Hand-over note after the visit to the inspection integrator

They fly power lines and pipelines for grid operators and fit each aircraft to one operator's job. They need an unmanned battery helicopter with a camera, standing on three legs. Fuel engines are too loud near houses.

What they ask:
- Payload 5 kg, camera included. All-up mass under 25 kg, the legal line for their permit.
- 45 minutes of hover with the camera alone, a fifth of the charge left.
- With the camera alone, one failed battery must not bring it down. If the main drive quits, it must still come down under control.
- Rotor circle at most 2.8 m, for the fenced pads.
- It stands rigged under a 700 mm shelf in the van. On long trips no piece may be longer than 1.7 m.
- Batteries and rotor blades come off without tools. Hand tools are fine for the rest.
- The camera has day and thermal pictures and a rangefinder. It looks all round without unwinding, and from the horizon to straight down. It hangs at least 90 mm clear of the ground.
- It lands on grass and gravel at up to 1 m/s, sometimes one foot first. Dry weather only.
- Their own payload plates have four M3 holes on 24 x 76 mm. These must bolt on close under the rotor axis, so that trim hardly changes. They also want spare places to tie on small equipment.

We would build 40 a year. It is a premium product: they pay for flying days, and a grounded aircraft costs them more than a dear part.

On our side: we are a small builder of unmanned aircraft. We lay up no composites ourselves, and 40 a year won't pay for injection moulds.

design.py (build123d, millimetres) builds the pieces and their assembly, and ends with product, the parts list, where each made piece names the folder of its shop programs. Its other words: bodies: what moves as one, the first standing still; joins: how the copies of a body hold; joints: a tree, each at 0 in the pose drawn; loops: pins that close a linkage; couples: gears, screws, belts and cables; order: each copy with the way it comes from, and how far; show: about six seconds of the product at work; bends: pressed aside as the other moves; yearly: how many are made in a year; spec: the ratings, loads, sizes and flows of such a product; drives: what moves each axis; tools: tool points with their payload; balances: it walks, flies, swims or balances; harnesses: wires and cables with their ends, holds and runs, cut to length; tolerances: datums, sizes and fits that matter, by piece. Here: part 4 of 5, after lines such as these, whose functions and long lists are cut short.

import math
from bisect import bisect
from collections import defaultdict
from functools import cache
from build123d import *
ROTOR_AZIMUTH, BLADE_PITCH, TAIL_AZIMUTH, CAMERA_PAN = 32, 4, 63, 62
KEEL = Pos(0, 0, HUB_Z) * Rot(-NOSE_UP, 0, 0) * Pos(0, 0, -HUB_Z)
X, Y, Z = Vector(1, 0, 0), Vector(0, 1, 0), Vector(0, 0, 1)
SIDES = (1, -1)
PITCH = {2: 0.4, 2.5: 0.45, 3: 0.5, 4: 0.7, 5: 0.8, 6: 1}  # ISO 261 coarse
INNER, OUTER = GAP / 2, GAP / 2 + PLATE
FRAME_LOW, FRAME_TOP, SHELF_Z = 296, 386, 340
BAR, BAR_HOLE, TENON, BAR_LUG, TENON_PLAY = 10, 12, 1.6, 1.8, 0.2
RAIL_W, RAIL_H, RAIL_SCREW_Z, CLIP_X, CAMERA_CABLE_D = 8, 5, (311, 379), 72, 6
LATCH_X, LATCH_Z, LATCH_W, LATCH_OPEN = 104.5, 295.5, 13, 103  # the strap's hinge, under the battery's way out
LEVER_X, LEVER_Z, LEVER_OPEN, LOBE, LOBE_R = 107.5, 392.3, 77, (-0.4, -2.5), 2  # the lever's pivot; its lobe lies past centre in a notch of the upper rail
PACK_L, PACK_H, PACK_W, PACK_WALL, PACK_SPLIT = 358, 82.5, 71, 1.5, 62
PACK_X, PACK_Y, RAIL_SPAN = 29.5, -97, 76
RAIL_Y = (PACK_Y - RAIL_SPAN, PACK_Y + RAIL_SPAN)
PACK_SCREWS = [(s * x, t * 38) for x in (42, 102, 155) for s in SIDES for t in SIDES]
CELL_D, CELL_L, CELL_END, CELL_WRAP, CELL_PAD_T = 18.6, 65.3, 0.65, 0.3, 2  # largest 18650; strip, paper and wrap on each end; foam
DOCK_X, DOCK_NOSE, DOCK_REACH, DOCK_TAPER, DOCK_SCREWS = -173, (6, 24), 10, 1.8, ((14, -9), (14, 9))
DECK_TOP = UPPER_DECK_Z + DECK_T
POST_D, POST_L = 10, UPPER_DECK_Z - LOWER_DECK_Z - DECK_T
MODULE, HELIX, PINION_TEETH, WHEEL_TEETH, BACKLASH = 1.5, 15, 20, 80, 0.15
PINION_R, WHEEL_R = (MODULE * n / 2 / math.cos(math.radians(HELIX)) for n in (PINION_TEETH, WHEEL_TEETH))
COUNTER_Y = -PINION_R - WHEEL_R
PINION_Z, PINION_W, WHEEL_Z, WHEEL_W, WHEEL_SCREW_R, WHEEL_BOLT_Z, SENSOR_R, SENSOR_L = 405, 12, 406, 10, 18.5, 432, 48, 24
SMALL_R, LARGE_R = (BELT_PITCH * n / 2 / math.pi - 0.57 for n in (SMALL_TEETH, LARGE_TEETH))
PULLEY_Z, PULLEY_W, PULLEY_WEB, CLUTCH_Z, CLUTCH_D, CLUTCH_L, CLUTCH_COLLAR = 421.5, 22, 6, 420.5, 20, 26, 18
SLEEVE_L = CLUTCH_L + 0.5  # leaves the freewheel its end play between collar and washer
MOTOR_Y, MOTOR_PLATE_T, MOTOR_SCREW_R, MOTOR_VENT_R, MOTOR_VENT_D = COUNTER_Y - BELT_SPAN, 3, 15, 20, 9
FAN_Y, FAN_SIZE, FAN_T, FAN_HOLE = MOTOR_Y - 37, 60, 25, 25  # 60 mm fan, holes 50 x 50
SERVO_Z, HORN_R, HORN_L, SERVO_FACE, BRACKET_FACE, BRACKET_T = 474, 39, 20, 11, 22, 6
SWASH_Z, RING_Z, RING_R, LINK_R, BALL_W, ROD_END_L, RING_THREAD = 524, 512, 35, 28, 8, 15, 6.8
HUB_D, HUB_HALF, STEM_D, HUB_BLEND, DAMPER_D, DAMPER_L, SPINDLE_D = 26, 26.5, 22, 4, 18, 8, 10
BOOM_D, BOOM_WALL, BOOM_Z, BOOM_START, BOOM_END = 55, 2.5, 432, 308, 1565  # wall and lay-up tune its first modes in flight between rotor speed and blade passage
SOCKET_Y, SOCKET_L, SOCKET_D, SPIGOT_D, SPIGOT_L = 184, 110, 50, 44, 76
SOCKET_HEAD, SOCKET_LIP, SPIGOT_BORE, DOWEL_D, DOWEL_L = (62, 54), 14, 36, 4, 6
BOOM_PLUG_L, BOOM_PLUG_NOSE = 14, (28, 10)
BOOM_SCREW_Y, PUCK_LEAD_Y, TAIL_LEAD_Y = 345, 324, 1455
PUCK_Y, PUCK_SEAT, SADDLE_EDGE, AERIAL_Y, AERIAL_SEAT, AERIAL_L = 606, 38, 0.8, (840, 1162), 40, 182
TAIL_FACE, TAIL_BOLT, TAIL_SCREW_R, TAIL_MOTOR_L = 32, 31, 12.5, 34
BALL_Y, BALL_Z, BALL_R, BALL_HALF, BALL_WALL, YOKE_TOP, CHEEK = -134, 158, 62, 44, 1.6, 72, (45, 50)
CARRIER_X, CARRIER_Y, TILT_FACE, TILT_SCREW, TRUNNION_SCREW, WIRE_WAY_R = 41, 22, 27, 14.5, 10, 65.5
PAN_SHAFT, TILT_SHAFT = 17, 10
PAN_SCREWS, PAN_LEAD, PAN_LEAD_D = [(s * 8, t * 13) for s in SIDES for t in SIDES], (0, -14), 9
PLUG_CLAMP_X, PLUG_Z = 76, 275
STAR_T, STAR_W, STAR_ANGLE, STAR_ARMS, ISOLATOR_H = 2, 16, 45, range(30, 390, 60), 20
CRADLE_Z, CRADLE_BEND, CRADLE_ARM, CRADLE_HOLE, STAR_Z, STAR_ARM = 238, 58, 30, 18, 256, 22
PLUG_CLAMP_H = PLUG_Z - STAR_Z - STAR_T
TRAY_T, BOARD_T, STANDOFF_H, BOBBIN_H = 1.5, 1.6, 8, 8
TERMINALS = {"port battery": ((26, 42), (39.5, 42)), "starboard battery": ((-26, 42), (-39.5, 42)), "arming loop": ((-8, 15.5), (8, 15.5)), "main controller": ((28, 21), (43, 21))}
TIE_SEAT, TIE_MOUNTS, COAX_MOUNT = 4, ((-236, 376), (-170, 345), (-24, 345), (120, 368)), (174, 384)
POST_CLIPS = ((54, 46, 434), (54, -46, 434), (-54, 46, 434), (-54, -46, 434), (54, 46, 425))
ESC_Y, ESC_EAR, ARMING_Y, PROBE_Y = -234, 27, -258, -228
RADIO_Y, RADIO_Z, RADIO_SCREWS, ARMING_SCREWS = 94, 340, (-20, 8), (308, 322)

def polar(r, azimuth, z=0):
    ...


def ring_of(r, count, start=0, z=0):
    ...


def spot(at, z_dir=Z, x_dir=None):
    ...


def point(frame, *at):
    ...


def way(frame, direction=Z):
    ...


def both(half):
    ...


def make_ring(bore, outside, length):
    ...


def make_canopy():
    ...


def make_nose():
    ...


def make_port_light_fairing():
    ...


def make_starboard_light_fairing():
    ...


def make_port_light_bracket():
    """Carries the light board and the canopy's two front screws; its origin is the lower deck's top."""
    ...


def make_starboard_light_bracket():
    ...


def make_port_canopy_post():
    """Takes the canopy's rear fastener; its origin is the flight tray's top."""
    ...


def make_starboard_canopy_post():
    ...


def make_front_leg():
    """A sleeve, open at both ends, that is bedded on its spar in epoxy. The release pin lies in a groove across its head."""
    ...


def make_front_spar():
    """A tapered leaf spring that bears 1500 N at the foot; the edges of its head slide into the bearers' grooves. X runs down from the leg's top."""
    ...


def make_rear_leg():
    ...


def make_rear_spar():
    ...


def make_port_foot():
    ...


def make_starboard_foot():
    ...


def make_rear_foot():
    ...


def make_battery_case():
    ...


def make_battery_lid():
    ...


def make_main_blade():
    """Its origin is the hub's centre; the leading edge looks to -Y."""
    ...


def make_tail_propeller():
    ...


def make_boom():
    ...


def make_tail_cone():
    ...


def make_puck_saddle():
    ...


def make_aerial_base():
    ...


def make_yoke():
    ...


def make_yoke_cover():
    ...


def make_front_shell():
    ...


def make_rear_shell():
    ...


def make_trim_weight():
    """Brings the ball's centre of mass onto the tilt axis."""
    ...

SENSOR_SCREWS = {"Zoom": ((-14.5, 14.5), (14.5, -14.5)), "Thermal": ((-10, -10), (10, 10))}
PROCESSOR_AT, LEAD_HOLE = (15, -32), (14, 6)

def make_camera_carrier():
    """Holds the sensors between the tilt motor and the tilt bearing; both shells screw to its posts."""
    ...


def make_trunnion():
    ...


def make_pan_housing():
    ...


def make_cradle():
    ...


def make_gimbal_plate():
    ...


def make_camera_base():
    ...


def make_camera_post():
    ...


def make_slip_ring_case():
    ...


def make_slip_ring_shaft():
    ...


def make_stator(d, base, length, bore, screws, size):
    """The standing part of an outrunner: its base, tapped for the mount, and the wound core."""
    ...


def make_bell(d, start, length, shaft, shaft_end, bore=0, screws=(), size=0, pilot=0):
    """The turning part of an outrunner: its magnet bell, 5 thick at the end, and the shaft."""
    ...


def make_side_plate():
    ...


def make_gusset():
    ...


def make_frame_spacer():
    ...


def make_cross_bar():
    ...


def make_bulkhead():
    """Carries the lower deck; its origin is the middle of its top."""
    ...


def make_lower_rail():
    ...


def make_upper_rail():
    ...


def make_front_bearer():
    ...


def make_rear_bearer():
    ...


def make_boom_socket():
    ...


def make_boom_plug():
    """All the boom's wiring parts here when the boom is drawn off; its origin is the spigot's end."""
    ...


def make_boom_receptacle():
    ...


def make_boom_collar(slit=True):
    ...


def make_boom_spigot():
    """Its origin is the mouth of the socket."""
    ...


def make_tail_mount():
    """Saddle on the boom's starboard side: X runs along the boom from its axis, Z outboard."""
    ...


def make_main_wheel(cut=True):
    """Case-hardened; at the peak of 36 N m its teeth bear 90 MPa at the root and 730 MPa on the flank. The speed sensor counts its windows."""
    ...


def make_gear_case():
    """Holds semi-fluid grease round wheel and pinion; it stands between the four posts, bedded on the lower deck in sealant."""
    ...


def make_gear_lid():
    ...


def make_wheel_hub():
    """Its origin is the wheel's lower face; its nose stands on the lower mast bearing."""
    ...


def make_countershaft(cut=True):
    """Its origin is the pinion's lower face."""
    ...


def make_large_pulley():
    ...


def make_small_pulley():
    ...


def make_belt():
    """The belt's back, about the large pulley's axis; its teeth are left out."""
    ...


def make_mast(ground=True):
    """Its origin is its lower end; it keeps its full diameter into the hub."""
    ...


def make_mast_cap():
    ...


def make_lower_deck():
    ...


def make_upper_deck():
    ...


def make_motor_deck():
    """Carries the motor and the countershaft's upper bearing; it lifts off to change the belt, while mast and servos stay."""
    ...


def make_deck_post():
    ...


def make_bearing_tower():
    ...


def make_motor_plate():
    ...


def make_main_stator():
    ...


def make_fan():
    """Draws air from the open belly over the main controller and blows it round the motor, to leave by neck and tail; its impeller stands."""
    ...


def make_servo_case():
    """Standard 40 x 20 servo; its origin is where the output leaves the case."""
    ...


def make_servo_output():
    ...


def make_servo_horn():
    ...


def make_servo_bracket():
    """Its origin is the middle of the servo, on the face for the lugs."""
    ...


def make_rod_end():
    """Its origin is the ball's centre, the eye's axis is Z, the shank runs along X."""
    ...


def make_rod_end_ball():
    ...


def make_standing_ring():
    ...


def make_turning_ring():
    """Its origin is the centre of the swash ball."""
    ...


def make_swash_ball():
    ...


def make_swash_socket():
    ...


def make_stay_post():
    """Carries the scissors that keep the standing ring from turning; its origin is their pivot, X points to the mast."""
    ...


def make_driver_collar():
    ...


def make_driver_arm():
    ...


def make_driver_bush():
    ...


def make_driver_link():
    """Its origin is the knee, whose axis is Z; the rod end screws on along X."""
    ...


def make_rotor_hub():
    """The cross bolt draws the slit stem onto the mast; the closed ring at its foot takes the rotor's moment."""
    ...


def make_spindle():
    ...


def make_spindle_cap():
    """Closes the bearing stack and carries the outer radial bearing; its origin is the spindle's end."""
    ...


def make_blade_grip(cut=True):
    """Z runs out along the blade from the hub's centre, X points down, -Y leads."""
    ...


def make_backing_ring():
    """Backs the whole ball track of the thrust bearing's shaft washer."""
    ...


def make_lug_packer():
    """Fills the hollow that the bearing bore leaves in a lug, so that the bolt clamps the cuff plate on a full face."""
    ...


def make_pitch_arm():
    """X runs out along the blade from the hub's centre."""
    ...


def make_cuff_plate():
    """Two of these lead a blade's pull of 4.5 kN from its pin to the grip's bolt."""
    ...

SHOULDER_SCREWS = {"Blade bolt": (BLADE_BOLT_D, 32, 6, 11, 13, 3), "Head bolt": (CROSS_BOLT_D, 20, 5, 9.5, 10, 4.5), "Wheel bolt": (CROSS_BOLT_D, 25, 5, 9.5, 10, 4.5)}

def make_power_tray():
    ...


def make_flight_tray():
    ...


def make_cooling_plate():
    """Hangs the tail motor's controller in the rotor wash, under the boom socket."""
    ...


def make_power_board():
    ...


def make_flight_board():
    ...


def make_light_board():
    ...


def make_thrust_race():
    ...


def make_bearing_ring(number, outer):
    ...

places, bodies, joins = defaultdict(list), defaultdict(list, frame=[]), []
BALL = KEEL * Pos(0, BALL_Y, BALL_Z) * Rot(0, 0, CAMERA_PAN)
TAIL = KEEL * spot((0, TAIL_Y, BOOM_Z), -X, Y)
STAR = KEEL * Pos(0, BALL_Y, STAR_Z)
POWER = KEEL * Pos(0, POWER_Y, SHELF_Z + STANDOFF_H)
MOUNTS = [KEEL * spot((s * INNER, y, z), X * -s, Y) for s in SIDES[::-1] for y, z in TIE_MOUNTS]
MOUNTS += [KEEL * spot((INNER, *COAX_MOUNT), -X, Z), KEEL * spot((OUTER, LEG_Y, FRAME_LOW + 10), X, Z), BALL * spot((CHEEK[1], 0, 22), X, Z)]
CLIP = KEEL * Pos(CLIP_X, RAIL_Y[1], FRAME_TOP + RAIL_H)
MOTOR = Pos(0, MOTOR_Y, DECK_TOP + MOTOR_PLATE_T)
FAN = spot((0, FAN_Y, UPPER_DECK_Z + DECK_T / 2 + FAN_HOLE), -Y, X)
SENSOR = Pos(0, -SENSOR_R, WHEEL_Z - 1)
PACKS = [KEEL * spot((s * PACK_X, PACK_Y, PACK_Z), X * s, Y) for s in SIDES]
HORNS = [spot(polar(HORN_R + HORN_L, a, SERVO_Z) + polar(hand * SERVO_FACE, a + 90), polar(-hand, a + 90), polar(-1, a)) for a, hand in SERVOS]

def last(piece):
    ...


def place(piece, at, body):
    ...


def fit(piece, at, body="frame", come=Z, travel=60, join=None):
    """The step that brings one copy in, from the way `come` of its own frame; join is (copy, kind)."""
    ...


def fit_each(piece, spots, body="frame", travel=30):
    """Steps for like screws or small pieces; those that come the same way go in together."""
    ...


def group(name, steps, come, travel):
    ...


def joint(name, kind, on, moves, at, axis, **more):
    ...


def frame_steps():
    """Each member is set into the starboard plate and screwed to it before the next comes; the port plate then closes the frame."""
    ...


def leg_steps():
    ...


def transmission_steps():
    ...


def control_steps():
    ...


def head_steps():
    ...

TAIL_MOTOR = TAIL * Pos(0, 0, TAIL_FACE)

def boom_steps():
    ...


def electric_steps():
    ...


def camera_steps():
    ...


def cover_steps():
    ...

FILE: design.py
def battery_steps():
    steps = []
    for s, side, pack in zip(SIDES, ("port", "starboard"), PACKS):
        body, opened = f"{side} battery", {}
        case = fit("Battery case", pack, body) + fit("Cell block", pack * Pos(0, 0, PACK_WALL), body, travel=80, join=(last("Battery case"), "glue"))
        case += fit("Cell pad", pack * Pos(0, 0, PACK_WALL + CELL_L + 2 * CELL_END), body, join=(last("Cell block"), "glue"))
        case += fit("Battery lid", pack, body) + fit_each("Tapping screw 2.2x9.5", [pack * Pos(x, y, PACK_SPLIT + 3) for x, y in PACK_SCREWS], body)
        for x in both(RAIL_SPAN):
            case += fit("Battery pad", pack * Pos(x, 0), body, -Z, join=(last("Battery case"), "glue"))
        steps += group(body, case, X * s, 90)
        for k, y in enumerate(RAIL_Y, 1):
            strap, lever = f"{side} latch {k}", f"{side} lever {k}"
            hinge, pivot = (KEEL * Pos(s * x, y, z) * Rot(0, 0, 90 - 90 * s) for x, z in ((LATCH_X, LATCH_Z), (LEVER_X, LEVER_Z)))
            steps += [{"put": [place("Latch", hinge, strap), place("Latch lever", pivot, lever)], "path": [way(hinge, (0.4, 0, 1.4)), X * (s * 30)]}]
            steps += fit("Latch pin", hinge * spot((0, -6, 0), Y), travel=20, join=(f"Lower rail-{k}", "press"))
            joint(strap, "hinge", "frame", strap, point(hinge), way(hinge, Y), range=[0, LATCH_OPEN], after={lever: LEVER_OPEN}, holds_by=[last("Latch lever"), f"Upper rail-{k}"])
            joint(lever, "hinge", strap, lever, point(pivot), way(pivot, -Y), range=[0, LEVER_OPEN], holds_by=[last("Latch lever"), last("Latch")])
            opened |= {lever: LEVER_OPEN, strap: LATCH_OPEN}
        joint(body, "slide", "frame", body, point(pack), X * s, range=[0, 90], comes_out=True, after=opened, holds_by=[last("Latch"), last("Battery lid")])
    return steps + fit("Arming plug", KEEL * Pos(0, ARMING_Y, FRAME_LOW), come=-Z, join=("Arming socket-1", "snap"))


# The wheel turns with the mast; the pinion stands so that a gap of one meets a tooth of the other.
WHEEL_TURN = ROTOR_AZIMUTH
PINION_TURN = (90 + 180 / PINION_TEETH - (WHEEL_TURN + 90) * WHEEL_TEETH / PINION_TEETH
               + math.degrees((WHEEL_Z - PINION_Z) * math.tan(math.radians(HELIX)) / PINION_R))
joint("main rotor", "hinge", "frame", "rotor", Z * DECK_TOP, -Z)
joint("countershaft", "hinge", "frame", "countershaft", (0, COUNTER_Y, PULLEY_Z), Z)
joint("motor", "hinge", "frame", "motor", point(MOTOR, 0, 0, 20), Z)
joint("tail rotor", "hinge", "frame", "tail rotor", point(TAIL_MOTOR, 0, 0, 10), way(TAIL))
joint("camera pan", "hinge", "frame", "yoke", point(STAR, 0, 0, -12), way(BALL))
joint("camera tilt", "hinge", "yoke", "ball", point(BALL), way(BALL, X), range=[-45, 135])
order = (frame_steps() + leg_steps() + transmission_steps() + control_steps() + boom_steps() + electric_steps()
         + camera_steps() + cover_steps() + head_steps() + battery_steps())


#
# Rail    Source                                                       Rated, peak   Feeds
# 43.2 V  two 12S6P batteries, each with an 80 A fuse and ideal diode   85 A, 135 A   the regulators; through the arming plug both motor controllers
# 8 V     three 5 A regulators of the power board, diode-joined         5 A, 11 A     three servos; radio (1.25 A fuse)
# 12 V    regulator of the power board                                  2 A, 3 A      gimbal and cameras (2 A fuse), fan (1 A fuse)
# 5 V     regulator of the power board                                  0.6 A         flight board; receiver, speed sensor and lights (0.5 A fuse each)
#
# Main rotor at 1150 rpm: 23 N m take 82 A in the phases and 73 A from the batteries, and the governor holds that speed down to 36 V; 36 N m take 128 and 114 A.
# Tail rotor: 0.5 N m take 14 A in the phases and give 23 N; at 8000 rpm it gives 35 N, of which the boom takes a tenth and the main rotor's peak torque 23.5 N.
# The ideal diodes take no current back: the main controller coasts, with brake and active freewheeling off, and the tail controller stops braking at 53 V.
# Once a battery is lost, the flight board lowers the blade pitch until the main motor draws no more than the other can give.
#
# Load               Driver or input                                     Harness
# Main motor         160 A controller; throttle from flight J5           Main controller, Main phases, Main loom
# Tail motor         30 A controller, 20 A fuse; throttle from J6        Tail supply, Tail phases, Boom phases, Tail throttle
# Servos 1 to 3      their own drivers; pulses from flight J2 to J4      Port side, Starboard side, Rear servo
# Pan, tilt motor    their own drivers and encoders, on the gimbal's CAN Camera, Pan motor, Slip ring, Yoke
# Fan                power J12, runs whenever a battery is in            Fan
# Rotor speed        flight J5                                           Main loom
# Air temperature    power J11, passed on to the flight board            Air probe
# Radio, receiver    flight J8, J7                                       Radio, Aerials, Boom aerials, Receiver, Boom receiver
# Lights             a transistor behind flight J9 and J10               Port side, Starboard side
# Arming plug        power J5 and J6; pulled out, it cuts both motors    Arming loop

AVIONICS_NETS = ["+8V", "+8V", "+12V", "+5V", "AIR", "AMPS", "GND", "GND", "GND", "GND", "VOLTS1", "VOLTS2"]
GOVERNOR_NETS, SPEED_NETS, LIGHT_NETS, FAN_NETS = ["THROTTLE", "TELEMETRY", "GND"], ["+5V_SPEED", "ROTOR", "GND"], ["+5V_LIGHTS", "LIGHTS"], ["+12V_FAN", "GND"]
TERMINAL_NETS = dict(zip(TERMINALS, (["VBAT1", "GND"], ["VBAT2", "GND"], ["VSYS", "ARMED"], ["ARMED", "GND"])))
VIDEO_NETS = ["VIDEO_TP", "VIDEO_TN", "VIDEO_RP", "VIDEO_RN"]
DRIVE_NETS, RECEIVER_NETS = ["+12V_CAMERA", "GND", "CANH", "CANL"], ["+5V_RECEIVER", "CANH", "CANL", "GND"]
CAMERA_NETS, RADIO_NETS = DRIVE_NETS + VIDEO_NETS, ["+8V_RADIO", "GND", "TX", "RX"] + VIDEO_NETS
AFT = way(KEEL, Y)


def keel(*at):
    return point(KEEL, *at)


def on_board(board, ref):
    return {"board": board, "ref": ref}


def on_unit(copy, by, frame, at, out, row, **more):
    return {"on": copy, "by": by, "at": point(frame, *at), "out": way(frame, out), "row": way(frame, row), **more}


def tie(mount, d):
    """Ties a bundle of diameter d to that tie mount."""
    return {"tie": f"Tie mount-{mount}", "at": point(MOUNTS[mount - 1], 0, 0, TIE_SEAT + d / 2), "along": way(MOUNTS[mount - 1], X)}


def post_tie(clip, d):
    x, y, z = POST_CLIPS[clip - 1]
    return {"tie": f"Post clip-{clip}", "at": (x + math.copysign(POST_D / 2 + TIE_SEAT + d / 2, x), y, z), "along": Y}


def taped(copy, at, along):
    return {"by": "tape", "on": copy, "at": at, "along": along}


def supplies(net):
    return net in ("GND", "VBAT1", "VBAT2", "VSYS", "ARMED", "VTAIL", "LIGHTS", "U", "V", "W") or net[0] == "+"


def colour(net):
    return "black" if net in ("GND", "LIGHTS", "AIR", "U", "V", "W") else "red" if supplies(net) else "white"


def wires(nets, a, b, size, amps, first=1):
    """Pin to pin, from pin `first` of end a; only the supply wires carry the current."""
    return [[net, f"{a}.{first + k}", f"{b}.{1 + k}", f"{size} {colour(net)}", amps if supplies(net) else 0.01] for k, net in enumerate(nets)]


def cable(kind, d, nets, a, b, amps):
    return [{"kind": kind, "d": d, "from": a, "to": b,
             "cores": [[net, str(k), str(k), colour(net), amps if supplies(net) else 0.01] for k, net in enumerate(nets, 1)]}]


def lead(name, after, a, b, via, nets, size, amps, holds=None, cover=None):
    """A harness without branches, from end a to end b."""
    run = ["a", *via, "b"]
    return {"name": name, "after": after, "ends": {"a": a, "b": b}, "holds": holds or {}, "wires": wires(nets, "a", "b", size, amps),
            "runs": [{"via": run, "cover": cover} if cover else run]}


def traction(name, unit, outs, legs, size, amps):
    """The two heavy leads that a unit comes with; their straight or angled ring lugs are screwed from above to terminals of the power board."""
    first = 2 * list(TERMINALS).index(name) + 1
    lugs = {f"lug{k}": on_board("Power board-1", f"J{first + k}") | {"by": "ring M5", "out": way(POWER, out)} for k, out in enumerate(outs)}
    return {"name": name.capitalize(), "after": "Flight board-1", "ends": {"unit": unit} | lugs,
            "runs": [[f"lug{k}", *leg, "unit"] for k, leg in enumerate(legs)],
            "wires": [[net, f"lug{k}.1", f"unit.{k + 1}", f"{size} {colour(net)}", amps] for k, net in enumerate(TERMINAL_NETS[name])]}


def power_harnesses():
    board, wired = "Power board-1", "Flight board-1"
    looms = [traction(f"{side} battery", on_unit(dock, "lead", KEEL, (s * 20, PACK_Y + DOCK_X - 6, 350), -Y, -Z, pitch=8),
                      (Y, polar(1, 90 + 25 * s)), [[35 - s], [40 - 3 * s]], "AWG8 silicone", 43)
             for s, side, dock in ((1, "port", "Battery dock-2"), (-1, "starboard", "Battery dock-1"))]
    return looms + [
        traction("arming loop", on_unit("Arming socket-1", "lead", KEEL, (0, ARMING_Y, FRAME_LOW + 32), Z, X, pitch=10), (Z, Z),
                 [[148, keel(x, -325, 392), keel(x, -295, 372), keel(x, -272, 362)] for x in both(5)], "AWG6 silicone", 83),
        traction("main controller", on_unit("Main controller-1", "lead", KEEL, (31, ESC_Y - 21, 398), -Y, X, pitch=9), (Z, Z),
                 [[122, keel(x, -325, 402), keel(x, -285, 402)] for x in (29, 40)], "AWG6 silicone", 73),
        lead("Main phases", wired, on_unit("Main controller-1", "bullet", KEEL, (-30, ESC_Y - 21, 398), -Y, X, pitch=8, amps=150, mm2=14),
             on_unit("Main motor stator-1", "lead", MOTOR, (-31.5, 0, 5), -X, -Y, pitch=7.5),
             [205, keel(-36, -297, 418), keel(-48, -275, 442), keel(-58, -200, 452)], "UVW", "AWG6 silicone", 82),
        lead("Tail supply", "Tail controller-1", on_board(board, "J9"), on_unit("Tail controller-1", "lead", KEEL, (-18, 216, 380), -Y, X, pitch=4),
             [165, keel(-18, -345, 400), keel(-13, -305, 398), keel(-17, -265, 369), "tie1", 80, keel(-17, -207, 367), "tie2", 149, keel(-11, -90, 345), "tie3",
              149, keel(-11, 56, 365), "tie4", 103, keel(-18, 189, 381)], ["GND", "VTAIL"], "AWG16 silicone", 10, {f"tie{k}": tie(k, 5.8) for k in range(1, 5)}),
        lead("Fan", wired, on_board(board, "J12"), on_unit("Fan-1", "lead", FAN, (FAN_SIZE / 2, -15, 12), X, Y),
             [205, keel(25, -352, 418), keel(52, -300, 412), "side", 65], FAN_NETS, "AWG26 PTFE", 0.5,
             {"side": taped("Main controller-1", keel(43.2, ESC_Y - 12, 408), AFT)}, "sleeve"),
        lead("Air probe", wired, on_board(board, "J11"), on_unit("Air probe-1", "lead", KEEL, (BAR_HOLE, PROBE_Y - 4.5, 268), -Y, Z),
             [120, keel(57, -352, 370), keel(65, -335, 345), keel(45, -312, 325), "tie", 108, keel(28, -290, 272)], ["AIR", "GND"], "AWG26 PTFE", 0.01,
             {"tie": tie(10, 2.3)}, "sleeve")]


def main_loom():
    flight = "Flight board-1"
    ends = {"power": on_board("Power board-1", "J10"), "flight": on_board(flight, "J1"), "governor": on_board(flight, "J5"),
            "throttle": on_unit("Main controller-1", "JST GH 3", KEEL, (0, ESC_Y + 21, 398), Y, X),
            "speed": on_unit("Speed sensor-1", "lead", SENSOR, (0, 0, -SENSOR_L), -Z, X)}
    runs = [["power", 172, keel(19, -345, 404), keel(14, -305, 402), keel(17, -265, 369), "tie1"],
            {"via": ["tie1", 80, keel(17, -207, 367), "tie2", 149, keel(11, -90, 345), "tie3", 149, keel(11, 56, 365), "tie4"], "cover": "braid"},
            ["throttle", 90, keel(0, -192, 385), keel(6, -195, 355), "tie2"], ["speed", 60, keel(6, -45, 352), "tie3"],
            ["tie4", 150, keel(8, 165, 390), keel(0, 155, 442), "flight"], ["tie4", 105, keel(6, 162, 385), keel(5, 160, 416), "governor"]]
    return {"name": "Main loom", "after": flight, "ends": ends, "holds": {f"tie{k}": tie(4 + k, 6) for k in range(1, 5)}, "runs": runs,
            "wires": [*wires(AVIONICS_NETS, "power", "flight", "AWG20 PTFE", 2.5), *wires(GOVERNOR_NETS, "governor", "throttle", "AWG28 PTFE", 0.02),
                      *wires(SPEED_NETS, "governor", "speed", "AWG28 PTFE", 0.02, 4)]}


def servo_lead(k):
    return on_unit(f"Servo case-{k}", "lead", HORNS[k - 1], (-10, 0, -31), -X, Y)


def side_harnesses():
    flight, looms = "Flight board-1", []
    for k, (s, side) in enumerate(zip(SIDES, ("Port", "Starboard")), 1):
        ends = {"pulse": on_board(flight, f"J{k + 1}"), "servo": servo_lead(k), "switch": on_board(flight, f"J{k + 8}"), "light": on_board(f"Light board-{k}", "J1")}
        holds = {"rear": post_tie(2 * k - 1, 3.7), "front": post_tie(2 * k, 3.7)}
        runs = [["pulse", 88, keel(s * 36, 90, 434), "rear", 93, "front", 75, (s * 62, -76, 452), "servo"], ["switch", 75, keel(s * 48, 92, 428), "rear"],
                ["front", 66, (s * 70, -74, 446), "light"]]
        looms.append({"name": f"{side} side", "after": "@Starboard light", "ends": ends, "holds": holds, "runs": runs,
                      "wires": wires([f"SERVO{k}", "+8V", "GND"], "pulse", "servo", "AWG22 silicone", 1.4) + wires([f"{LIGHT_NETS[0]}>+5V", LIGHT_NETS[1]], "switch", "light", "AWG28 PTFE", 0.1)})
    return looms + [lead("Rear servo", flight, on_board(flight, "J4") | {"keyed": "label"}, servo_lead(3), [100, (22, 88, 455)], ["SERVO3", "+8V", "GND"], "AWG22 silicone", 1.4)]


def boom_harnesses():
    flight, plug, crown, joint_y = "Flight board-1", "Boom plug-1", BOOM_Z + BOOM_D / 2, SOCKET_Y + SOCKET_L - SPIGOT_L
    wired = "@tail motor"  # the plug is soldered on before it is bonded into the spigot

    def contacts(x, z, **more):
        """The rear of the same contacts in the boom's receptacle and in its plug."""
        return [on_unit(copy, "solder", KEEL, (x, y, BOOM_Z + z), out, X, **more)
                for copy, y, out in (("Boom receptacle-1", SOCKET_Y + SOCKET_LIP, -Y), (plug, joint_y + BOOM_PLUG_L, Y))]

    phases, signals = contacts(-4, -8, pitch=4), contacts(-6, 7, pitch=2)
    receiver = cable("4x0.08 cable", 3.4, RECEIVER_NETS, "a", "b", 0.12)
    looms = [lead("Radio", flight, on_board(flight, "J8"), on_unit("Radio-1", "JST GH 8", KEEL, (18, RADIO_Y + 27, RADIO_Z + 12), Y, Z),
                  [115, keel(18, 161, 415), keel(15, 163, 380), keel(17, 145, 355)], RADIO_NETS, "AWG28 PTFE", 0.9, cover="twisted"),
             lead("Tail throttle", flight, on_board(flight, "J6"), on_unit("Tail controller-1", "lead", KEEL, (-23, 216, 387), -Y, Z),
                  [95, keel(-17, 161, 416), keel(-16, 175, 394)], ["TAIL", "GND"], "AWG28 PTFE", 0.01, cover="sleeve"),
             lead("Tail phases", "Boom receptacle-1", on_unit("Tail controller-1", "MR30", KEEL, (-12, 216, 391), -Y, X, after=flight), phases[0],
                  [95, keel(-8, 166, 407)], "UVW", "AWG16 silicone", 14),
             lead("Boom phases", wired, phases[1], on_unit("Tail motor stator-1", "lead", TAIL_MOTOR, polar(23, 150, 3.5), polar(1, 150), polar(1, 60)),
                  [1316, keel(-8, 400, 416), keel(-16, AERIAL_Y[0], 422), keel(-16, AERIAL_Y[1], 422), keel(8, 1400, 420), keel(-8, TAIL_LEAD_Y - 6, BOOM_Z), keel(-28, TAIL_LEAD_Y, BOOM_Z),
                   keel(-42, TAIL_LEAD_Y + 18, BOOM_Z - 10)], "UVW", "AWG16 silicone", 14),
             lead("Receiver", "Boom receptacle-1", on_board(flight, "J7") | {"after": flight}, signals[0], [75, keel(-8, 162, 434)], RECEIVER_NETS, "AWG28 PTFE", 0.12, cover="twisted"),
             {"name": "Boom receiver", "after": wired, "cables": receiver,
              "ends": {"a": signals[1], "b": on_unit("Satellite receiver-1", "lead", KEEL, (0, PUCK_Y - 35, BOOM_Z + PUCK_SEAT + 3), -Y, X)},
              "holds": {"front": taped("Boom-1", keel(0, 375, crown + 1.8), AFT), "rear": taped("Boom-1", keel(0, 515, crown + 1.8), AFT)},
              "runs": [["a", 176, keel(0, 300, 436), keel(0, PUCK_LEAD_Y, crown - 2), keel(0, 342, crown + 6), "front", 141, "rear", 60, "b"]]}]
    inner = {"name": "Aerials", "after": "Boom receptacle-1", "ends": {}, "runs": [], "cables": [], "holds": {"riser": tie(9, 5)}}
    outer = {"name": "Boom aerials", "after": wired, "ends": {}, "runs": [], "cables": []}
    for k, y in enumerate(AERIAL_Y, 1):
        radio, root, aerial = f"radio{k}", f"root{k}", f"aerial{k}"
        inner["ends"][root], outer["ends"][root] = contacts(9, 8 * k - 9)
        inner["ends"][radio] = on_unit("Radio-1", "SMA", KEEL, (18, RADIO_Y + 27, RADIO_Z + 9 - 11 * k), Y, X, keyed="either aerial suits either port")
        outer["ends"][aerial] = on_unit(f"Aerial socket-{k}", "lead", KEEL, (0, y, BOOM_Z - AERIAL_SEAT + 22), Z, X)
        inner["runs"] += [[radio, 75 + 5 * k, keel(18, 166, 345), "riser"], ["riser", 62 + 8 * k, keel(14, 172, 412 + 8 * k), root]]
        outer["runs"].append([root, y - 198, *[keel(17, passed, 432) for passed in AERIAL_Y[:k - 1]], keel(8, y - 60, 425), keel(0, y - 16, 440), aerial])
        for loom, start, end in ((inner, radio, root), (outer, root, aerial)):
            loom["cables"].append({"kind": "coax RG316", "d": 2.5, "from": start, "to": end, "amps": 0.1})
    return [*looms, inner, outer]


def camera_harnesses():
    controller, processor, fine = "Gimbal controller-1", "Video processor-1", "AWG30 PTFE"
    camera = {"name": "Camera", "after": "@camera mount",
              "ends": {"a": on_board("Flight board-1", "J11"), "b": on_unit(controller, "push-pull 8", STAR, (21, 0, PLUG_Z - STAR_Z), X, Y, after="@port battery")},
              "holds": {"post": post_tie(5, CAMERA_CABLE_D), "clip": {"by": "Cable clip-1", "at": point(CLIP, 8, 0, CAMERA_CABLE_D / 2 + 1), "along": AFT},
                        "clamp": {"by": "Plug clamp-1", "at": keel(PLUG_CLAMP_X, BALL_Y, PLUG_Z), "along": X, "after": "@port battery"}},
              "runs": [["a", 122, keel(40, 112, 446), "post", 91, "clip", 262, keel(85, -85, 392), keel(103, -122, 390), keel(112, -147, 348), keel(112, -142, 313),
                        keel(101, -137, 285), "clamp", 21, "b"]],
              "cables": cable("8x0.25 flexible cable, twisted pairs", CAMERA_CABLE_D, CAMERA_NETS, "a", "b", 1.4)}
    yoke = {"name": "Yoke", "after": "@camera ball",
            "ends": {"ring": on_unit("Slip ring shaft-1", "lead", STAR, (0, 0, STAR_T - 18), -Z, Y, pitch=0.2),
                     "tilt": on_unit("Tilt motor stator-1", "solder", BALL, (CHEEK[0], 0, 12), X, Y, pitch=1),
                     "video": on_unit(processor, "JST SH 8", BALL, (13, 0, -22), Z, Y, fitted_in_place=True, after=processor)},
            "holds": {"cheek": tie(11, 2.4)},
            "runs": [{"via": ["ring", 91, point(BALL, 0, 0, YOKE_TOP), *[point(BALL, *(Z * WIRE_WAY_R).rotate(Axis.Y, a)) for a in range(8, 54, 5)], "cheek"], "dressed": True},
                     ["cheek", 18, point(BALL, 53, 0, 13), "tilt"],
                     ["cheek", 85, point(BALL, 60, 4, 9), point(BALL, 50, 0, 0), point(BALL, 24, 0, 0), "video"]],
            "wires": wires(CAMERA_NETS, "ring", "video", fine, 0.6) + wires(DRIVE_NETS, "ring", "tilt", fine, 0.4, 9)}
    sensor = ["+5V", "GND", "DATA_P", "DATA_N"]
    return [camera, yoke,
            lead("Slip ring", controller, on_unit(controller, "JST SH 12", STAR, (0, 18, 20), Y, X), on_unit("Slip ring case-1", "lead", STAR, (0, 0, STAR_T + 1), Z, X, pitch=0.7),
                 [55, point(STAR, 0, 33, 15), point(STAR, 0, 14, 10)], CAMERA_NETS + DRIVE_NETS, fine, 0.6),
            lead("Pan motor", controller, on_unit(controller, "JST SH 4", STAR, (0, -18, 20), -Y, X), on_unit("Pan motor stator-1", "lead", STAR, (*PAN_LEAD, -2), Z, X),
                 [45, point(STAR, 0, -32, 14), point(STAR, 0, -21, 8)], DRIVE_NETS, fine, 0.5),
            lead("Zoom camera", processor, on_unit(processor, "JST SH 4", BALL, (15, 19, -36), Y, X), on_unit("Zoom camera-1", "JST SH 4", BALL, (-8, 27, -20), Y, X),
                 [50, point(BALL, 5, 41, -28)], sensor, fine, 0.4, cover="twisted"),
            lead("Thermal camera", processor, on_unit(processor, "JST SH 5", BALL, (15, 19, -27), Y, X), on_unit("Thermal camera-1", "JST SH 5", BALL, (8, 3, 24), Y, X),
                 [80, point(BALL, 14, 36, -8), point(BALL, 10, 24, 18)], sensor, fine, 0.2, cover="twisted"),
            lead("Rangefinder", "Rangefinder-1", on_unit(processor, "JST SH 4", BALL, (14, -11, -22), Z, X), on_unit("Rangefinder-1", "lead", BALL, (28, -31, 0), Z, Y),
                 [60, point(BALL, 14, -12, 0), point(BALL, LEAD_HOLE[0], -21, LEAD_HOLE[1]), point(BALL, 21, -31, 10)], sensor, fine, 0.2, cover="twisted")]


harnesses = [*power_harnesses(), main_loom(), *side_harnesses(), *boom_harnesses(), *camera_harnesses()]

# Pieces

AL_5052, AL_6061, AL_7075, STEEL = "aluminium 5052-H32", "aluminium 6061-T6", "aluminium 7075-T6", "alloy steel 42CrMo4"
RED, WHITE, CARBON, PRIMER = "#c81e10 paint", "#e8eaec paint", "#202226 paint", "#9a8c22 paint"
GOLD, PALE_GOLD, DARK = "#b8a850 anodised aluminium", "#d2d296 anodised aluminium", "#18181a paint"
BLACK, GLASS = "black plastic", "#1c3c58 glass"
MAIN_MOTOR = "brushless outrunner motor 63 x 52, self-ventilated, 340 rpm/V, 44 V 3200 W"
TAIL_UNIT = "brushless outrunner motor 46 x 34, 260 rpm/V, 44 V 900 W"
PAN_MOTOR = "hollow-shaft gimbal motor 40 x 24 with encoder and CAN driver, 12 V 6 W"
TILT_MOTOR = "hollow-shaft gimbal motor 35 x 18 with encoder and CAN driver, 12 V 5 W"
SLIP_RING = "capsule slip ring 12.5 mm, 12 ways 2 A"
FREEWHEEL = "roller clutch with needle bearings HFL1426 and its sleeve 10 x 14 x 26.5, 17 N m"
SERVO = "brushless servo 40 x 20, 8.4 V, 4 N m, steel gears, sealed"
LATCH = "over-centre toggle latch 100 x 13 with safety catch"
LEG_PIN = "ball-lock pin 8 x 58 with ring, its ball held out by a sprung plunger"
BOOM_CONNECTOR = "blind-mate hybrid connector, keyed, 3 x 25 A, 4 signal and 2 coaxial contacts"
SMA = {"d": 6.35, "pitch": 0.706}
MOTOR_HOLES, TAIL_HOLES = (tuple((p.X, p.Y) for p in ring_of(r, 4, 45)) for r in (MOTOR_SCREW_R, TAIL_SCREW_R))
PROPELLER_HOLES = ((0, -6), (0, 6))
TILT_BASE_HOLES, TILT_BELL_HOLES = tuple((x, 0) for x in both(TILT_SCREW)), tuple((0, y) for y in both(TILT_SCREW))


def made(folder, material, finish):
    return {"folder": folder, "material": material, "finish": finish}


def unit(name, grams, finish, material="steel", threads=()):
    return {"bought": name, "grams": grams, "finish": finish, "material": material, "threads": threads}


def thread(size, start, end, male=False):
    return {"male": male, "d": size, "pitch": PITCH[size], "from": start, "to": end}


def tapped(size, holes, start, end):
    return [thread(size, (x, y, start), (x, y, end)) for x, y in holes]


def shoulder_screw(name, grams):
    d, length, size, threaded, *_ = SHOULDER_SCREWS[name]
    return unit(f"ground shoulder screw {d} x {length}, M{size}, class 12.9", grams, "steel", threads=[thread(size, (0, 0, -length), (0, 0, -length - threaded), True)])


pieces = {
    "Canopy": made("canopy", "PC", "#1f3590 paint"),
    "Nose": made("nose", "PA12", RED),
    "Port light fairing": made("port_light_fairing", "PA12", "#1f3590 paint"),
    "Starboard light fairing": made("starboard_light_fairing", "PA12", "#1f3590 paint"),
    "Port light bracket": made("port_light_bracket", "PA12", BLACK),
    "Starboard light bracket": made("starboard_light_bracket", "PA12", BLACK),
    "Port canopy post": made("port_canopy_post", "PA12", BLACK),
    "Starboard canopy post": made("starboard_canopy_post", "PA12", BLACK),
    "Side plate": made("side_plate", AL_7075, PRIMER),
    "Gusset": made("gusset", AL_7075, PRIMER),
    "Cross bar": made("cross_bar", AL_6061, GOLD),
    "Frame spacer": made("frame_spacer", AL_6061, GOLD),
    "Bulkhead": made("bulkhead", AL_6061, GOLD),
    "Lower rail": made("lower_rail", AL_7075, GOLD),
    "Upper rail": made("upper_rail", AL_7075, GOLD),
    "Front bearer": made("front_bearer", AL_7075, GOLD),
    "Rear bearer": made("rear_bearer", AL_7075, GOLD),
    "Front leg": made("front_leg", "PA12", CARBON),
    "Rear leg": made("rear_leg", "PA12", CARBON),
    "Front spar": made("front_spar", AL_7075, "#202226 anodised aluminium"),
    "Rear spar": made("rear_spar", AL_7075, "aluminium"),
    "Port foot": made("port_foot", "PA12", CARBON),
    "Starboard foot": made("starboard_foot", "PA12", CARBON),
    "Rear foot": made("rear_foot", "PA12", CARBON),
    "Battery case": made("battery_case", "PA12", RED),
    "Battery lid": made("battery_lid", "PA12", RED),
    "Lower deck": made("lower_deck", AL_7075, GOLD),
    "Upper deck": made("upper_deck", AL_7075, GOLD),
    "Motor deck": made("motor_deck", AL_7075, GOLD),
    "Deck post": made("deck_post", AL_7075, GOLD),
    "Bearing tower": made("bearing_tower", AL_7075, GOLD),
    "Motor plate": made("motor_plate", AL_7075, GOLD),
    "Mast": made("mast", STEEL, "steel"),
    "Mast cap": made("mast_cap", STEEL, "blackened steel"),
    "Main wheel": made("main_wheel", "case-hardening steel 16MnCr5", "steel"),
    "Wheel hub": made("wheel_hub", AL_7075, GOLD),
    "Countershaft": made("countershaft", "case-hardening steel 16MnCr5", "steel"),
    "Gear case": made("gear_case", "PA12", BLACK),
    "Gear lid": made("gear_lid", AL_5052, GOLD),
    "Servo bracket": made("servo_bracket", AL_6061, GOLD),
    "Standing ring": made("standing_ring", AL_7075, GOLD),
    "Turning ring": made("turning_ring", AL_7075, GOLD),
    "Stay post": made("stay_post", AL_6061, GOLD),
    "Driver collar": made("driver_collar", AL_7075, GOLD),
    "Driver arm": made("driver_arm", AL_7075, GOLD),
    "Driver link": made("driver_link", AL_7075, GOLD),
    "Driver bush": made("driver_bush", "brass C360", "brass"),
    "Rotor hub": made("rotor_hub", AL_7075, PALE_GOLD),
    "Spindle": made("spindle", "hardened shaft steel", "steel"),
    "Spindle cap": made("spindle_cap", STEEL, "blackened steel"),
    "Backing ring": made("backing_ring", STEEL, "blackened steel"),
    "Blade grip": made("blade_grip", AL_7075, PALE_GOLD),
    "Lug packer": made("lug_packer", AL_7075, PALE_GOLD),
    "Pitch arm": made("pitch_arm", AL_7075, PALE_GOLD),
    "Cuff plate": made("cuff_plate", AL_7075, "anodised aluminium"),
    "Boom socket": made("boom_socket", AL_7075, GOLD),
    "Boom collar": made("boom_collar", AL_7075, GOLD),
    "Boom spigot": made("boom_spigot", AL_7075, GOLD),
    "Tail cone": made("tail_cone", "PA12", CARBON),
    "Tail mount": made("tail_mount", AL_6061, DARK),
    "Puck saddle": made("puck_saddle", "PA12", CARBON),
    "Aerial base": made("aerial_base", "PA12", BLACK),
    "Cooling plate": made("cooling_plate", AL_5052, DARK),
    "Power tray": made("power_tray", AL_5052, GOLD),
    "Flight tray": made("flight_tray", AL_5052, GOLD),
    "Power board": made("power_board", "FR4", "green"),
    "Flight board": made("flight_board", "FR4", "green"),
    "Light board": made("light_board", "FR4", "green"),
    "Camera base": made("camera_base", AL_6061, DARK),
    "Camera post": made("camera_post", AL_6061, DARK),
    "Cradle": made("cradle", AL_5052, DARK),
    "Gimbal plate": made("gimbal_plate", AL_5052, DARK),
    "Pan housing": made("pan_housing", "PA12", WHITE),
    "Yoke": made("yoke", "PA12", WHITE),
    "Yoke cover": made("yoke_cover", "PA12", WHITE),
    "Trunnion": made("trunnion", AL_6061, "aluminium"),
    "Camera carrier": made("camera_carrier", "PA12", BLACK),
    "Front shell": made("front_shell", "PA12", WHITE),
    "Rear shell": made("rear_shell", "PA12", WHITE),
    "Trim weight": made("trim_weight", "brass C360", "brass"),
    "Main blade": unit("carbon rotor blade 1170 x 78, forked root 12, of a balanced pair", 480, WHITE, "carbon fibre"),
    "Boom": unit("roll-wrapped carbon tube 55 x 50, three woven plies in four at 45 degrees, 28 to 33 GPa lengthwise, cut and drilled by its supplier", 810, CARBON, "carbon fibre"),
    "Boom plug": unit(BOOM_CONNECTOR, 20, BLACK, "PBT-GF30"),
    "Boom receptacle": unit(BOOM_CONNECTOR, 22, BLACK, "PBT-GF30"),
    "Tail propeller": unit("carbon propeller 14 x 7", 28, CARBON, "carbon fibre"),
    "Main motor stator": unit(MAIN_MOTOR, 470, DARK, threads=tapped(4, MOTOR_HOLES, 0, 8)),
    "Main motor bell": unit(MAIN_MOTOR, 290, "steel"),
    "Fan": unit("axial fan 60 x 60 x 25, 12 V 6 W, 65 m3/h", 70, BLACK, "PBT-GF30"),
    "Tail motor stator": unit(TAIL_UNIT, 135, DARK, threads=tapped(3, TAIL_HOLES, 0, 5)),
    "Tail motor bell": unit(TAIL_UNIT, 80, DARK, threads=tapped(3, PROPELLER_HOLES, TAIL_MOTOR_L, TAIL_MOTOR_L - 5)),
    "Pan motor stator": unit(PAN_MOTOR, 55, DARK, threads=tapped(2.5, PAN_SCREWS, 0, 7)),
    "Pan motor bell": unit(PAN_MOTOR, 35, DARK, threads=tapped(2.5, PAN_SCREWS, 24, 19)),
    "Tilt motor stator": unit(TILT_MOTOR, 32, DARK, threads=tapped(2.5, TILT_BASE_HOLES, 0, 5)),
    "Tilt motor bell": unit(TILT_MOTOR, 20, DARK, threads=tapped(2.5, TILT_BELL_HOLES, 18, 13)),
    "Slip ring case": unit(SLIP_RING, 7, BLACK, "ABS"),
    "Slip ring shaft": unit(SLIP_RING, 2, BLACK, "ABS"),
    "Servo case": unit(SERVO, 78, DARK, "aluminium"),
    "Servo output": unit(SERVO, 2, "steel", threads=tapped(3, [(0, 0)], 5.5, -1)),
    "Servo horn": unit("aluminium servo horn, 25-tooth spline, M3 at 20", 3, "aluminium", "aluminium", tapped(3, [(HORN_L, 0)], 5, 0)),

    "Rod end": unit("rod end M3, 3 mm ball with collars", 2, "steel", threads=[thread(3, (ROD_END_L, 0, 0), (ROD_END_L - 7.6, 0, 0))]),
    "Rod end ball": unit("rod end M3, 3 mm ball with collars", 1, "steel"),
    "Swash ball": unit("spherical plain bearing GE15C, 15 x 26 x 12", 14, "steel"),
    "Swash socket": unit("spherical plain bearing GE15C, 15 x 26 x 12", 11, "steel"),
    "Thrust housing race": unit("thrust ball bearing 51100, 10 x 24 x 9", 13, "steel"),
    "Thrust shaft race": unit("thrust ball bearing 51100, 10 x 24 x 9", 7, "steel"),
    "Bearing 6806 inner": unit("ball bearing 6806-2RS, 30 x 42 x 7", 9, "steel"),
    "Bearing 6806 outer": unit("ball bearing 6806-2RS, 30 x 42 x 7", 16, "steel"),
    "Freewheel": unit(FREEWHEEL, 20, "steel"),
    "Freewheel sleeve": unit(FREEWHEEL, 15, "steel"),
    "Small pulley": unit("timing pulley HTD 22-5M-20, bore 8", 50, "aluminium", "aluminium", [thread(4, (SMALL_R - 2, 0, PULLEY_W / 2), (3.5, 0, PULLEY_W / 2))]),
    "Large pulley": unit("timing pulley HTD 55-5M-20, webbed, finish-bored 20", 135, "aluminium", "aluminium"),
    "Belt": unit("timing belt HTD 400-5M-20", 30, "black rubber", "rubber"),
    "Head damper": unit("rotor head damper 10 x 18.5 x 8, 90 Shore A", 2, "black rubber", "rubber"),
    "Shim": unit("shim washer 10 x 13.5 x 1", 0.5, "steel"),
    "Thin shim": unit("peel shim washer 10 x 13.5 x 0.5", 0.25, "steel"),
    "Mast shim": unit("peel shim washer 16 x 19 x 0.5", 0.4, "steel"),
    "Thrust washer": unit("hardened washer 10 x 18 x 0.5", 0.7, "steel"),
    "Canopy washer": unit("nylon washer 4.3 x 12 x 1", 0.1, "#1f3590 plastic", "PA6"),
    "Blade bolt": shoulder_screw("Blade bolt", 17),
    "Head bolt": shoulder_screw("Head bolt", 8),
    "Wheel bolt": shoulder_screw("Wheel bolt", 9),
    "Blade pin": unit("ball-lock pin 6 x 16", 14, "stainless steel"),
    "Leg pin": unit(LEG_PIN, 36, "brass"),
    "Lock ball": unit(LEG_PIN, 0.1, "stainless steel"),
    "Bearer spacer": unit("aluminium spacer 10 x 5.3 x 42", 6, DARK, "aluminium"),
    "Latch": unit(LATCH, 12, GOLD, "aluminium"),
    "Latch lever": unit(LATCH, 10, GOLD, "aluminium"),
    "Latch pin": unit("centre-grooved pin 3 x 12 to ISO 8742", 0.7, "steel"),
    "Dowel": unit("dowel pin ISO 8734 4 x 6", 0.6, "steel"),
    "Standoff": {"bought": "STANDOFF M3x8"},
    "Washer M4": {"bought": "ISO7089 M4"},
    "Washer M5": {"bought": "ISO7089 M5"},
    "Washer M6": {"bought": "ISO7089 M6"},
    "Washer M8": {"bought": "ISO7089 M8"},
    "Clinch nut": {"bought": "CLINCH M3"},
    "Battery pad": unit("self-adhesive EPDM foam pad 40 x 12 x 3.5", 0.3, "black rubber", "foam"),
    "Rail bumper": unit("self-adhesive polyurethane dome bumper 8 x 2.2, 70 Shore A", 0.1, "black rubber", "rubber"),
    "Cell pad": unit("self-adhesive EPDM foam pad 320 x 50 x 2", 4, "black rubber", "foam"),
    "Sleeve grommet": unit("rubber sleeve grommet for a 12 mm hole", 0.3, "black rubber", "rubber"),
    "Grommet": unit("rubber grommet for a 14 mm hole", 1, "black rubber", "rubber"),
    "Bobbin": unit("rubber bobbin 8 x 8, M3 male and female", 2, "black rubber", "rubber", [thread(3, (0, 0, 0), (0, 0, -4), True), *tapped(3, [(0, 0)], BOBBIN_H, 2.5)]),
    "Isolator": unit("compact wire-rope isolator, 20 high, M3", 7, DARK, threads=tapped(3, [(0, 0)], 0, 5) + tapped(3, [(0, 0)], ISOLATOR_H, ISOLATOR_H - 5)),
    "Cell block": unit("lithium-ion battery 12S6P 18650, 43.2 V 21 Ah, of 10 A cells, with BMS protection for 80 A, thermistor, 80 A fuse and floating anti-spark socket", 3600, "blue plastic", "steel"),
    "Battery dock": unit("blind-mate battery plug with leads, 2 shrouded blades, 60 V 80 A", 16, BLACK, "PA6", tapped(3, [(DOCK_X + x, y) for x, y in DOCK_SCREWS], INNER - PACK_X, INNER - PACK_X - 8)),
    "Cable clip": unit("nylon P-clip for a 6 mm cable", 0.4, BLACK, "PA6"),
    "Plug clamp": unit("nylon standoff cable clamp for a 6 mm cable, reopenable, M3", 1, BLACK, "PA6", tapped(3, [(0, 0)], PLUG_CLAMP_H, PLUG_CLAMP_H - 9)),
    "Tie mount": unit("self-adhesive cable tie mount 12 x 12", 0.25, BLACK, "PA6"),
    "Post clip": unit("snap-on cable tie clip for a 10 mm rod", 0.25, BLACK, "PA6"),
    "Main controller": unit("brushless motor controller 14S 160 A with governor, set to coast", 230, DARK, "aluminium"),
    "Tail controller": unit("brushless motor controller 14S 30 A with overvoltage limit on regeneration", 45, DARK, "aluminium"),
    "Arming socket": unit("arming switch socket with leads, 60 V 150 A, anti-spark", 35, BLACK, "PA6", [thread(3, (s * INNER, 0, z - FRAME_LOW), (s * (INNER - 8), 0, z - FRAME_LOW)) for s in SIDES for z in ARMING_SCREWS]),
    "Arming plug": unit("latching arming loop plug 60 V 150 A", 18, BLACK, "PA6"),
    "Radio": unit("data and video radio 2.4 GHz 2x2, 8 V 7 W", 55, "aluminium", "aluminium", tapped(3, [(x, 0) for x in RADIO_SCREWS], 0, -8)),
    "Aerial": unit("rod aerial 2.4 GHz 5 dBi, SMA", 22, BLACK, "ABS", [{**SMA, "male": False, "from": (0, 0, 0), "to": (0, 0, 7)}]),
    "Aerial socket": unit("SMA bulkhead socket", 5, "brass", "brass", [{**SMA, "male": True, "from": (0, 0, 5), "to": (0, 0, 11)}]),
    "Satellite receiver": unit("GNSS receiver with compass, CAN, 5 V 0.6 W", 55, CARBON, "ABS"),
    "Speed sensor": unit("back-biased Hall sensor M6, 5 V", 5, "brass", "brass", [thread(6, (0, 0, 0), (0, 0, -SENSOR_L), True)]),
    "Air probe": unit("air temperature sensor NTC 10k, M3 stud", 10, GOLD, "aluminium", [thread(3, (0, 0, 0), (0, 0, -7), True)]),
    "Light lens": unit("oval LED lens 36 x 17", 3, "clear", "PC"),
    "Gimbal controller": unit("two-axis gimbal controller 12 V 2 W, outputs limited to 1 A each", 28, "aluminium", "aluminium"),
    "Video processor": unit("video encoder with rate gyros, 12 V 3 W", 25, "aluminium", "aluminium", tapped(2, [(x, 0) for x in both(5)], 0, -5)),
    "Zoom camera": unit("10x zoom camera block, 5 V 2 W", 110, DARK, "aluminium", tapped(2, SENSOR_SCREWS["Zoom"], 0, -5)),
    "Thermal camera": unit("thermal camera core 640 x 512, 5 V 1 W", 40, DARK, "aluminium", tapped(2, SENSOR_SCREWS["Thermal"], 0, -5)),
    "Rangefinder": unit("laser rangefinder module 905 nm, 5 V 1 W", 14, DARK, "aluminium"),
    "Zoom window": unit("coated optical glass window 50 x 2", 10, GLASS, "glass"),
    "Thermal window": unit("germanium window 35 x 2", 10, GLASS, "glass"),
    "Rangefinder window": unit("coated optical glass window 24 x 2", 2, GLASS, "glass"),
    "Bearing 6002 inner": {"bought": "BEARING 6002"},
    "Bearing 6002 outer": {"bought": "BEARING 6002"},
    "Bearing 6800 inner": {"bought": "BEARING 6800"},
    "Bearing 6800 outer": {"bought": "BEARING 6800"},
    "Bearing 6900 inner": {"bought": "BEARING 6900"},
    "Bearing 6900 outer": {"bought": "BEARING 6900"},
    "Bearing 6901 inner": {"bought": "BEARING 6901"},
    "Bearing 6901 outer": {"bought": "BEARING 6901"},
    "Button screw M3x10": {"bought": "ISO7380 M3x10"},
    "Button screw M3x12": {"bought": "ISO7380 M3x12"},
    "Button screw M3x14": {"bought": "ISO7380 M3x14"},
    "Button screw M3x5": {"bought": "ISO7380 M3x5"},
    "Button screw M3x6": {"bought": "ISO7380 M3x6"},
    "Button screw M3x8": {"bought": "ISO7380 M3x8"},
    "Button screw M4x8": {"bought": "ISO7380 M4x8"},
    "Button screw M4x10": {"bought": "ISO7380 M4x10"},
    "Button screw M4x12": {"bought": "ISO7380 M4x12"},
    "Cap screw M2.5x6": {"bought": "ISO4762 M2.5x6"},
    "Cap screw M2.5x8": {"bought": "ISO4762 M2.5x8"},
    "Cap screw M2x6": {"bought": "ISO4762 M2x6"},
    "Cap screw M3x8": {"bought": "ISO4762 M3x8"},
    "Cap screw M3x10": {"bought": "ISO4762 M3x10"},
    "Cap screw M4x12": {"bought": "ISO4762 M4x12"},
    "Cap screw M4x16": {"bought": "ISO4762 M4x16"},
    "Cap screw M4x35": {"bought": "ISO4762 M4x35"},
    "Cap screw M4x65": {"bought": "ISO4762 M4x65"},
    "Cap screw M5x60": {"bought": "ISO4762 M5x60"},
    "Cap screw M6x16": {"bought": "ISO4762 M6x16"},
    "Countersunk screw M3x10": {"bought": "ISO10642 M3x10"},
    "Insert M3x5": {"bought": "INSERT M3x5"},
    "Insert M4x6": {"bought": "INSERT M4x6"},
    "Link rod M3x12": {"bought": "ROD M3x12"},
    "Link rod M3x22": {"bought": "ROD M3x22"},
    "Link rod M3x62": {"bought": "ROD M3x62"},
    "Lock nut M4": {"bought": "ISO10511 M4"},
    "Lock nut M5": {"bought": "ISO7040 M5"},
    "Lock nut M6": {"bought": "ISO7040 M6"},
    "Thin nut M6": {"bought": "ISO4035 M6"},
    "Set screw M4x6": {"bought": "ISO4026 M4x6"},
    "Set screw M4x8": {"bought": "ISO4026 M4x8"},
    "Tapping screw 2.2x6.5": {"bought": "TAPPING 2.2x6.5"},
    "Tapping screw 2.2x9.5": {"bought": "TAPPING 2.2x9.5"},
    "Tapping screw 2.2x16": {"bought": "TAPPING 2.2x16"},
}

if __name__ == "__main__":
    assembly = Compound(children=[
        *[at * make_canopy() for at in places["Canopy"]],  # Canopy
        *[at * make_nose() for at in places["Nose"]],  # Nose
        *[at * make_port_light_fairing() for at in places["Port light fairing"]],  # Port light fairing
        *[at * make_starboard_light_fairing() for at in places["Starboard light fairing"]],  # Starboard light fairing
        *[at * make_port_light_bracket() for at in places["Port light bracket"]],  # Port light bracket
        *[at * make_starboard_light_bracket() for at in places["Starboard light bracket"]],  # Starboard light bracket
        *[at * make_port_canopy_post() for at in places["Port canopy post"]],  # Port canopy post
        *[at * make_starboard_canopy_post() for at in places["Starboard canopy post"]],  # Starboard canopy post
        *[at * make_side_plate() for at in places["Side plate"]],  # Side plate
        *[at * make_gusset() for at in places["Gusset"]],  # Gusset
        *[at * make_cross_bar() for at in places["Cross bar"]],  # Cross bar
        *[at * make_frame_spacer() for at in places["Frame spacer"]],  # Frame spacer
        *[at * make_bulkhead() for at in places["Bulkhead"]],  # Bulkhead
        *[at * make_lower_rail() for at in places["Lower rail"]],  # Lower rail
        *[at * make_upper_rail() for at in places["Upper rail"]],  # Upper rail
        *[at * make_front_bearer() for at in places["Front bearer"]],  # Front bearer
        *[at * make_rear_bearer() for at in places["Rear bearer"]],  # Rear bearer
        *[at * make_front_leg() for at in places["Front leg"]],  # Front leg
        *[at * make_rear_leg() for at in places["Rear leg"]],  # Rear leg
        *[at * make_front_spar() for at in places["Front spar"]],  # Front spar
        *[at * make_rear_spar() for at in places["Rear spar"]],  # Rear spar
        *[at * make_port_foot() for at in places["Port foot"]],  # Port foot
        *[at * make_starboard_foot() for at in places["Starboard foot"]],  # Starboard foot
        *[at * make_rear_foot() for at in places["Rear foot"]],  # Rear foot
        *[at * make_battery_case() for at in places["Battery case"]],  # Battery case
        *[at * make_battery_lid() for at in places["Battery lid"]],  # Battery lid
        *[at * make_lower_deck() for at in places["Lower deck"]],  # Lower deck
        *[at * make_upper_deck() for at in places["Upper deck"]],  # Upper deck
        *[at * make_motor_deck() for at in places["Motor deck"]],  # Motor deck
        *[at * make_deck_post() for at in places["Deck post"]],  # Deck post
        *[at * make_bearing_tower() for at in places["Bearing tower"]],  # Bearing tower
        *[at * make_motor_plate() for at in places["Motor plate"]],  # Motor plate
        *[at * make_mast() for at in places["Mast"]],  # Mast
        *[at * make_mast_cap() for at in places["Mast cap"]],  # Mast cap
        *[at * make_main_wheel() for at in places["Main wheel"]],  # Main wheel
        *[at * make_wheel_hub() for at in places["Wheel hub"]],  # Wheel hub
        *[at * make_countershaft() for at in places["Countershaft"]],  # Countershaft
        *[at * make_gear_case() for at in places["Gear case"]],  # Gear case
        *[at * make_gear_lid() for at in places["Gear lid"]],  # Gear lid
        *[at * make_servo_bracket() for at in places["Servo bracket"]],  # Servo bracket
        *[at * make_standing_ring() for at in places["Standing ring"]],  # Standing ring
        *[at * make_turning_ring() for at in places["Turning ring"]],  # Turning ring
        *[at * make_stay_post() for at in places["Stay post"]],  # Stay post
        *[at * make_driver_collar() for at in places["Driver collar"]],  # Driver collar
        *[at * make_driver_arm() for at in places["Driver arm"]],  # Driver arm
        *[at * make_driver_link() for at in places["Driver link"]],  # Driver link
        *[at * make_driver_bush() for at in places["Driver bush"]],  # Driver bush
        *[at * make_rotor_hub() for at in places["Rotor hub"]],  # Rotor hub
        *[at * make_spindle() for at in places["Spindle"]],  # Spindle
        *[at * make_spindle_cap() for at in places["Spindle cap"]],  # Spindle cap
        *[at * make_backing_ring() for at in places["Backing ring"]],  # Backing ring
        *[at * make_blade_grip() for at in places["Blade grip"]],  # Blade grip
        *[at * make_lug_packer() for at in places["Lug packer"]],  # Lug packer
        *[at * make_pitch_arm() for at in places["Pitch arm"]],  # Pitch arm
        *[at * make_cuff_plate() for at in places["Cuff plate"]],  # Cuff plate
        *[at * make_boom_socket() for at in places["Boom socket"]],  # Boom socket
        *[at * make_boom_collar() for at in places["Boom collar"]],  # Boom collar
        *[at * make_boom_spigot() for at in places["Boom spigot"]],  # Boom spigot
        *[at * make_tail_cone() for at in places["Tail cone"]],  # Tail cone
        *[at * make_tail_mount() for at in places["Tail mount"]],  # Tail mount
        *[at * make_puck_saddle() for at in places["Puck saddle"]],  # Puck saddle
        *[at * make_aerial_base() for at in places["Aerial base"]],  # Aerial base
        *[at * make_cooling_plate() for at in places["Cooling plate"]],  # Cooling plate
        *[at * make_power_tray() for at in places["Power tray"]],  # Power tray
        *[at * make_flight_tray() for at in places["Flight tray"]],  # Flight tray
        *[at * make_power_board() for at in places["Power board"]],  # Power board
        *[at * make_flight_board() for at in places["Flight board"]],  # Flight board
        *[at * make_light_board() for at in places["Light board"]],  # Light board
        *[at * make_camera_base() for at in places["Camera base"]],  # Camera base
        *[at * make_camera_post() for at in places["Camera post"]],  # Camera post
        *[at * make_cradle() for at in places["Cradle"]],  # Cradle
        *[at * make_gimbal_plate() for at in places["Gimbal plate"]],  # Gimbal plate
        *[at * make_pan_housing() for at in places["Pan housing"]],  # Pan housing
        *[at * make_yoke() for at in places["Yoke"]],  # Yoke
        *[at * make_yoke_cover() for at in places["Yoke cover"]],  # Yoke cover
        *[at * make_trunnion() for at in places["Trunnion"]],  # Trunnion
        *[at * make_camera_carrier() for at in places["Camera carrier"]],  # Camera carrier
        *[at * make_front_shell() for at in places["Front shell"]],  # Front shell
        *[at * make_rear_shell() for at in places["Rear shell"]],  # Rear shell
        *[at * make_trim_weight() for at in places["Trim weight"]],  # Trim weight
        *[at * make_main_blade() for at in places["Main blade"]],  # Main blade
        *[at * make_boom() for at in places["Boom"]],  # Boom
        *[at * make_boom_plug() for at in places["Boom plug"]],  # Boom plug
        *[at * make_boom_receptacle() for at in places["Boom receptacle"]],  # Boom receptacle
        *[at * make_tail_propeller() for at in places["Tail propeller"]],  # Tail propeller
        *[at * make_main_stator() for at in places["Main motor stator"]],  # Main motor stator
        *[at * make_bell(63, 9.5, 52, 8, -36) for at in places["Main motor bell"]],  # Main motor bell
        *[at * make_fan() for at in places["Fan"]],  # Fan
        *[at * make_stator(46, 6, TAIL_MOTOR_L - 6, 4.05, TAIL_HOLES, 3) for at in places["Tail motor stator"]],  # Tail motor stator
        *[at * make_bell(46, 6.5, TAIL_MOTOR_L, 4, 0, screws=PROPELLER_HOLES, size=3, pilot=4) for at in places["Tail motor bell"]],  # Tail motor bell
        *[at * make_stator(40, 8, 18.5, PAN_SHAFT + 0.05, tuple(PAN_SCREWS), 2.5) for at in places["Pan motor stator"]],  # Pan motor stator
        *[at * make_bell(40, 8.5, 24, PAN_SHAFT, 0, 13.5, tuple(PAN_SCREWS), 2.5) for at in places["Pan motor bell"]],  # Pan motor bell
        *[at * make_stator(35, 6, 12.5, TILT_SHAFT + 0.05, TILT_BASE_HOLES, 2.5) for at in places["Tilt motor stator"]],  # Tilt motor stator
        *[at * make_bell(35, 6.5, 18, TILT_SHAFT, 0, 7.5, TILT_BELL_HOLES, 2.5) for at in places["Tilt motor bell"]],  # Tilt motor bell
        *[at * make_slip_ring_case() for at in places["Slip ring case"]],  # Slip ring case
        *[at * make_slip_ring_shaft() for at in places["Slip ring shaft"]],  # Slip ring shaft
        *[at * make_servo_case() for at in places["Servo case"]],  # Servo case
        *[at * make_servo_output() for at in places["Servo output"]],  # Servo output
        *[at * make_servo_horn() for at in places["Servo horn"]],  # Servo horn
        *[at * make_rod_end() for at in places["Rod end"]],  # Rod end
        *[at * make_rod_end_ball() for at in places["Rod end ball"]],  # Rod end ball
        *[at * make_swash_ball() for at in places["Swash ball"]],  # Swash ball
        *[at * make_swash_socket() for at in places["Swash socket"]],  # Swash socket
        *[at * make_ring(11, 24, 6.3) for at in places["Thrust housing race"]],  # Thrust housing race
        *[at * make_thrust_race() for at in places["Thrust shaft race"]],  # Thrust shaft race
        *[at * make_bearing_ring("6806", False) for at in places["Bearing 6806 inner"]],  # Bearing 6806 inner
        *[at * make_bearing_ring("6806", True) for at in places["Bearing 6806 outer"]],  # Bearing 6806 outer
        *[at * make_ring(14, CLUTCH_D, CLUTCH_L) for at in places["Freewheel"]],  # Freewheel
        *[at * make_ring(10, 14, SLEEVE_L) for at in places["Freewheel sleeve"]],  # Freewheel sleeve
        *[at * make_small_pulley() for at in places["Small pulley"]],  # Small pulley
        *[at * make_large_pulley() for at in places["Large pulley"]],  # Large pulley
        *[at * make_belt() for at in places["Belt"]],  # Belt
        *[at * make_ring(SPINDLE_D, DAMPER_D + 0.5, DAMPER_L) for at in places["Head damper"]],  # Head damper
        *[at * make_ring(10.05, 13.5, 1) for at in places["Shim"]],  # Shim
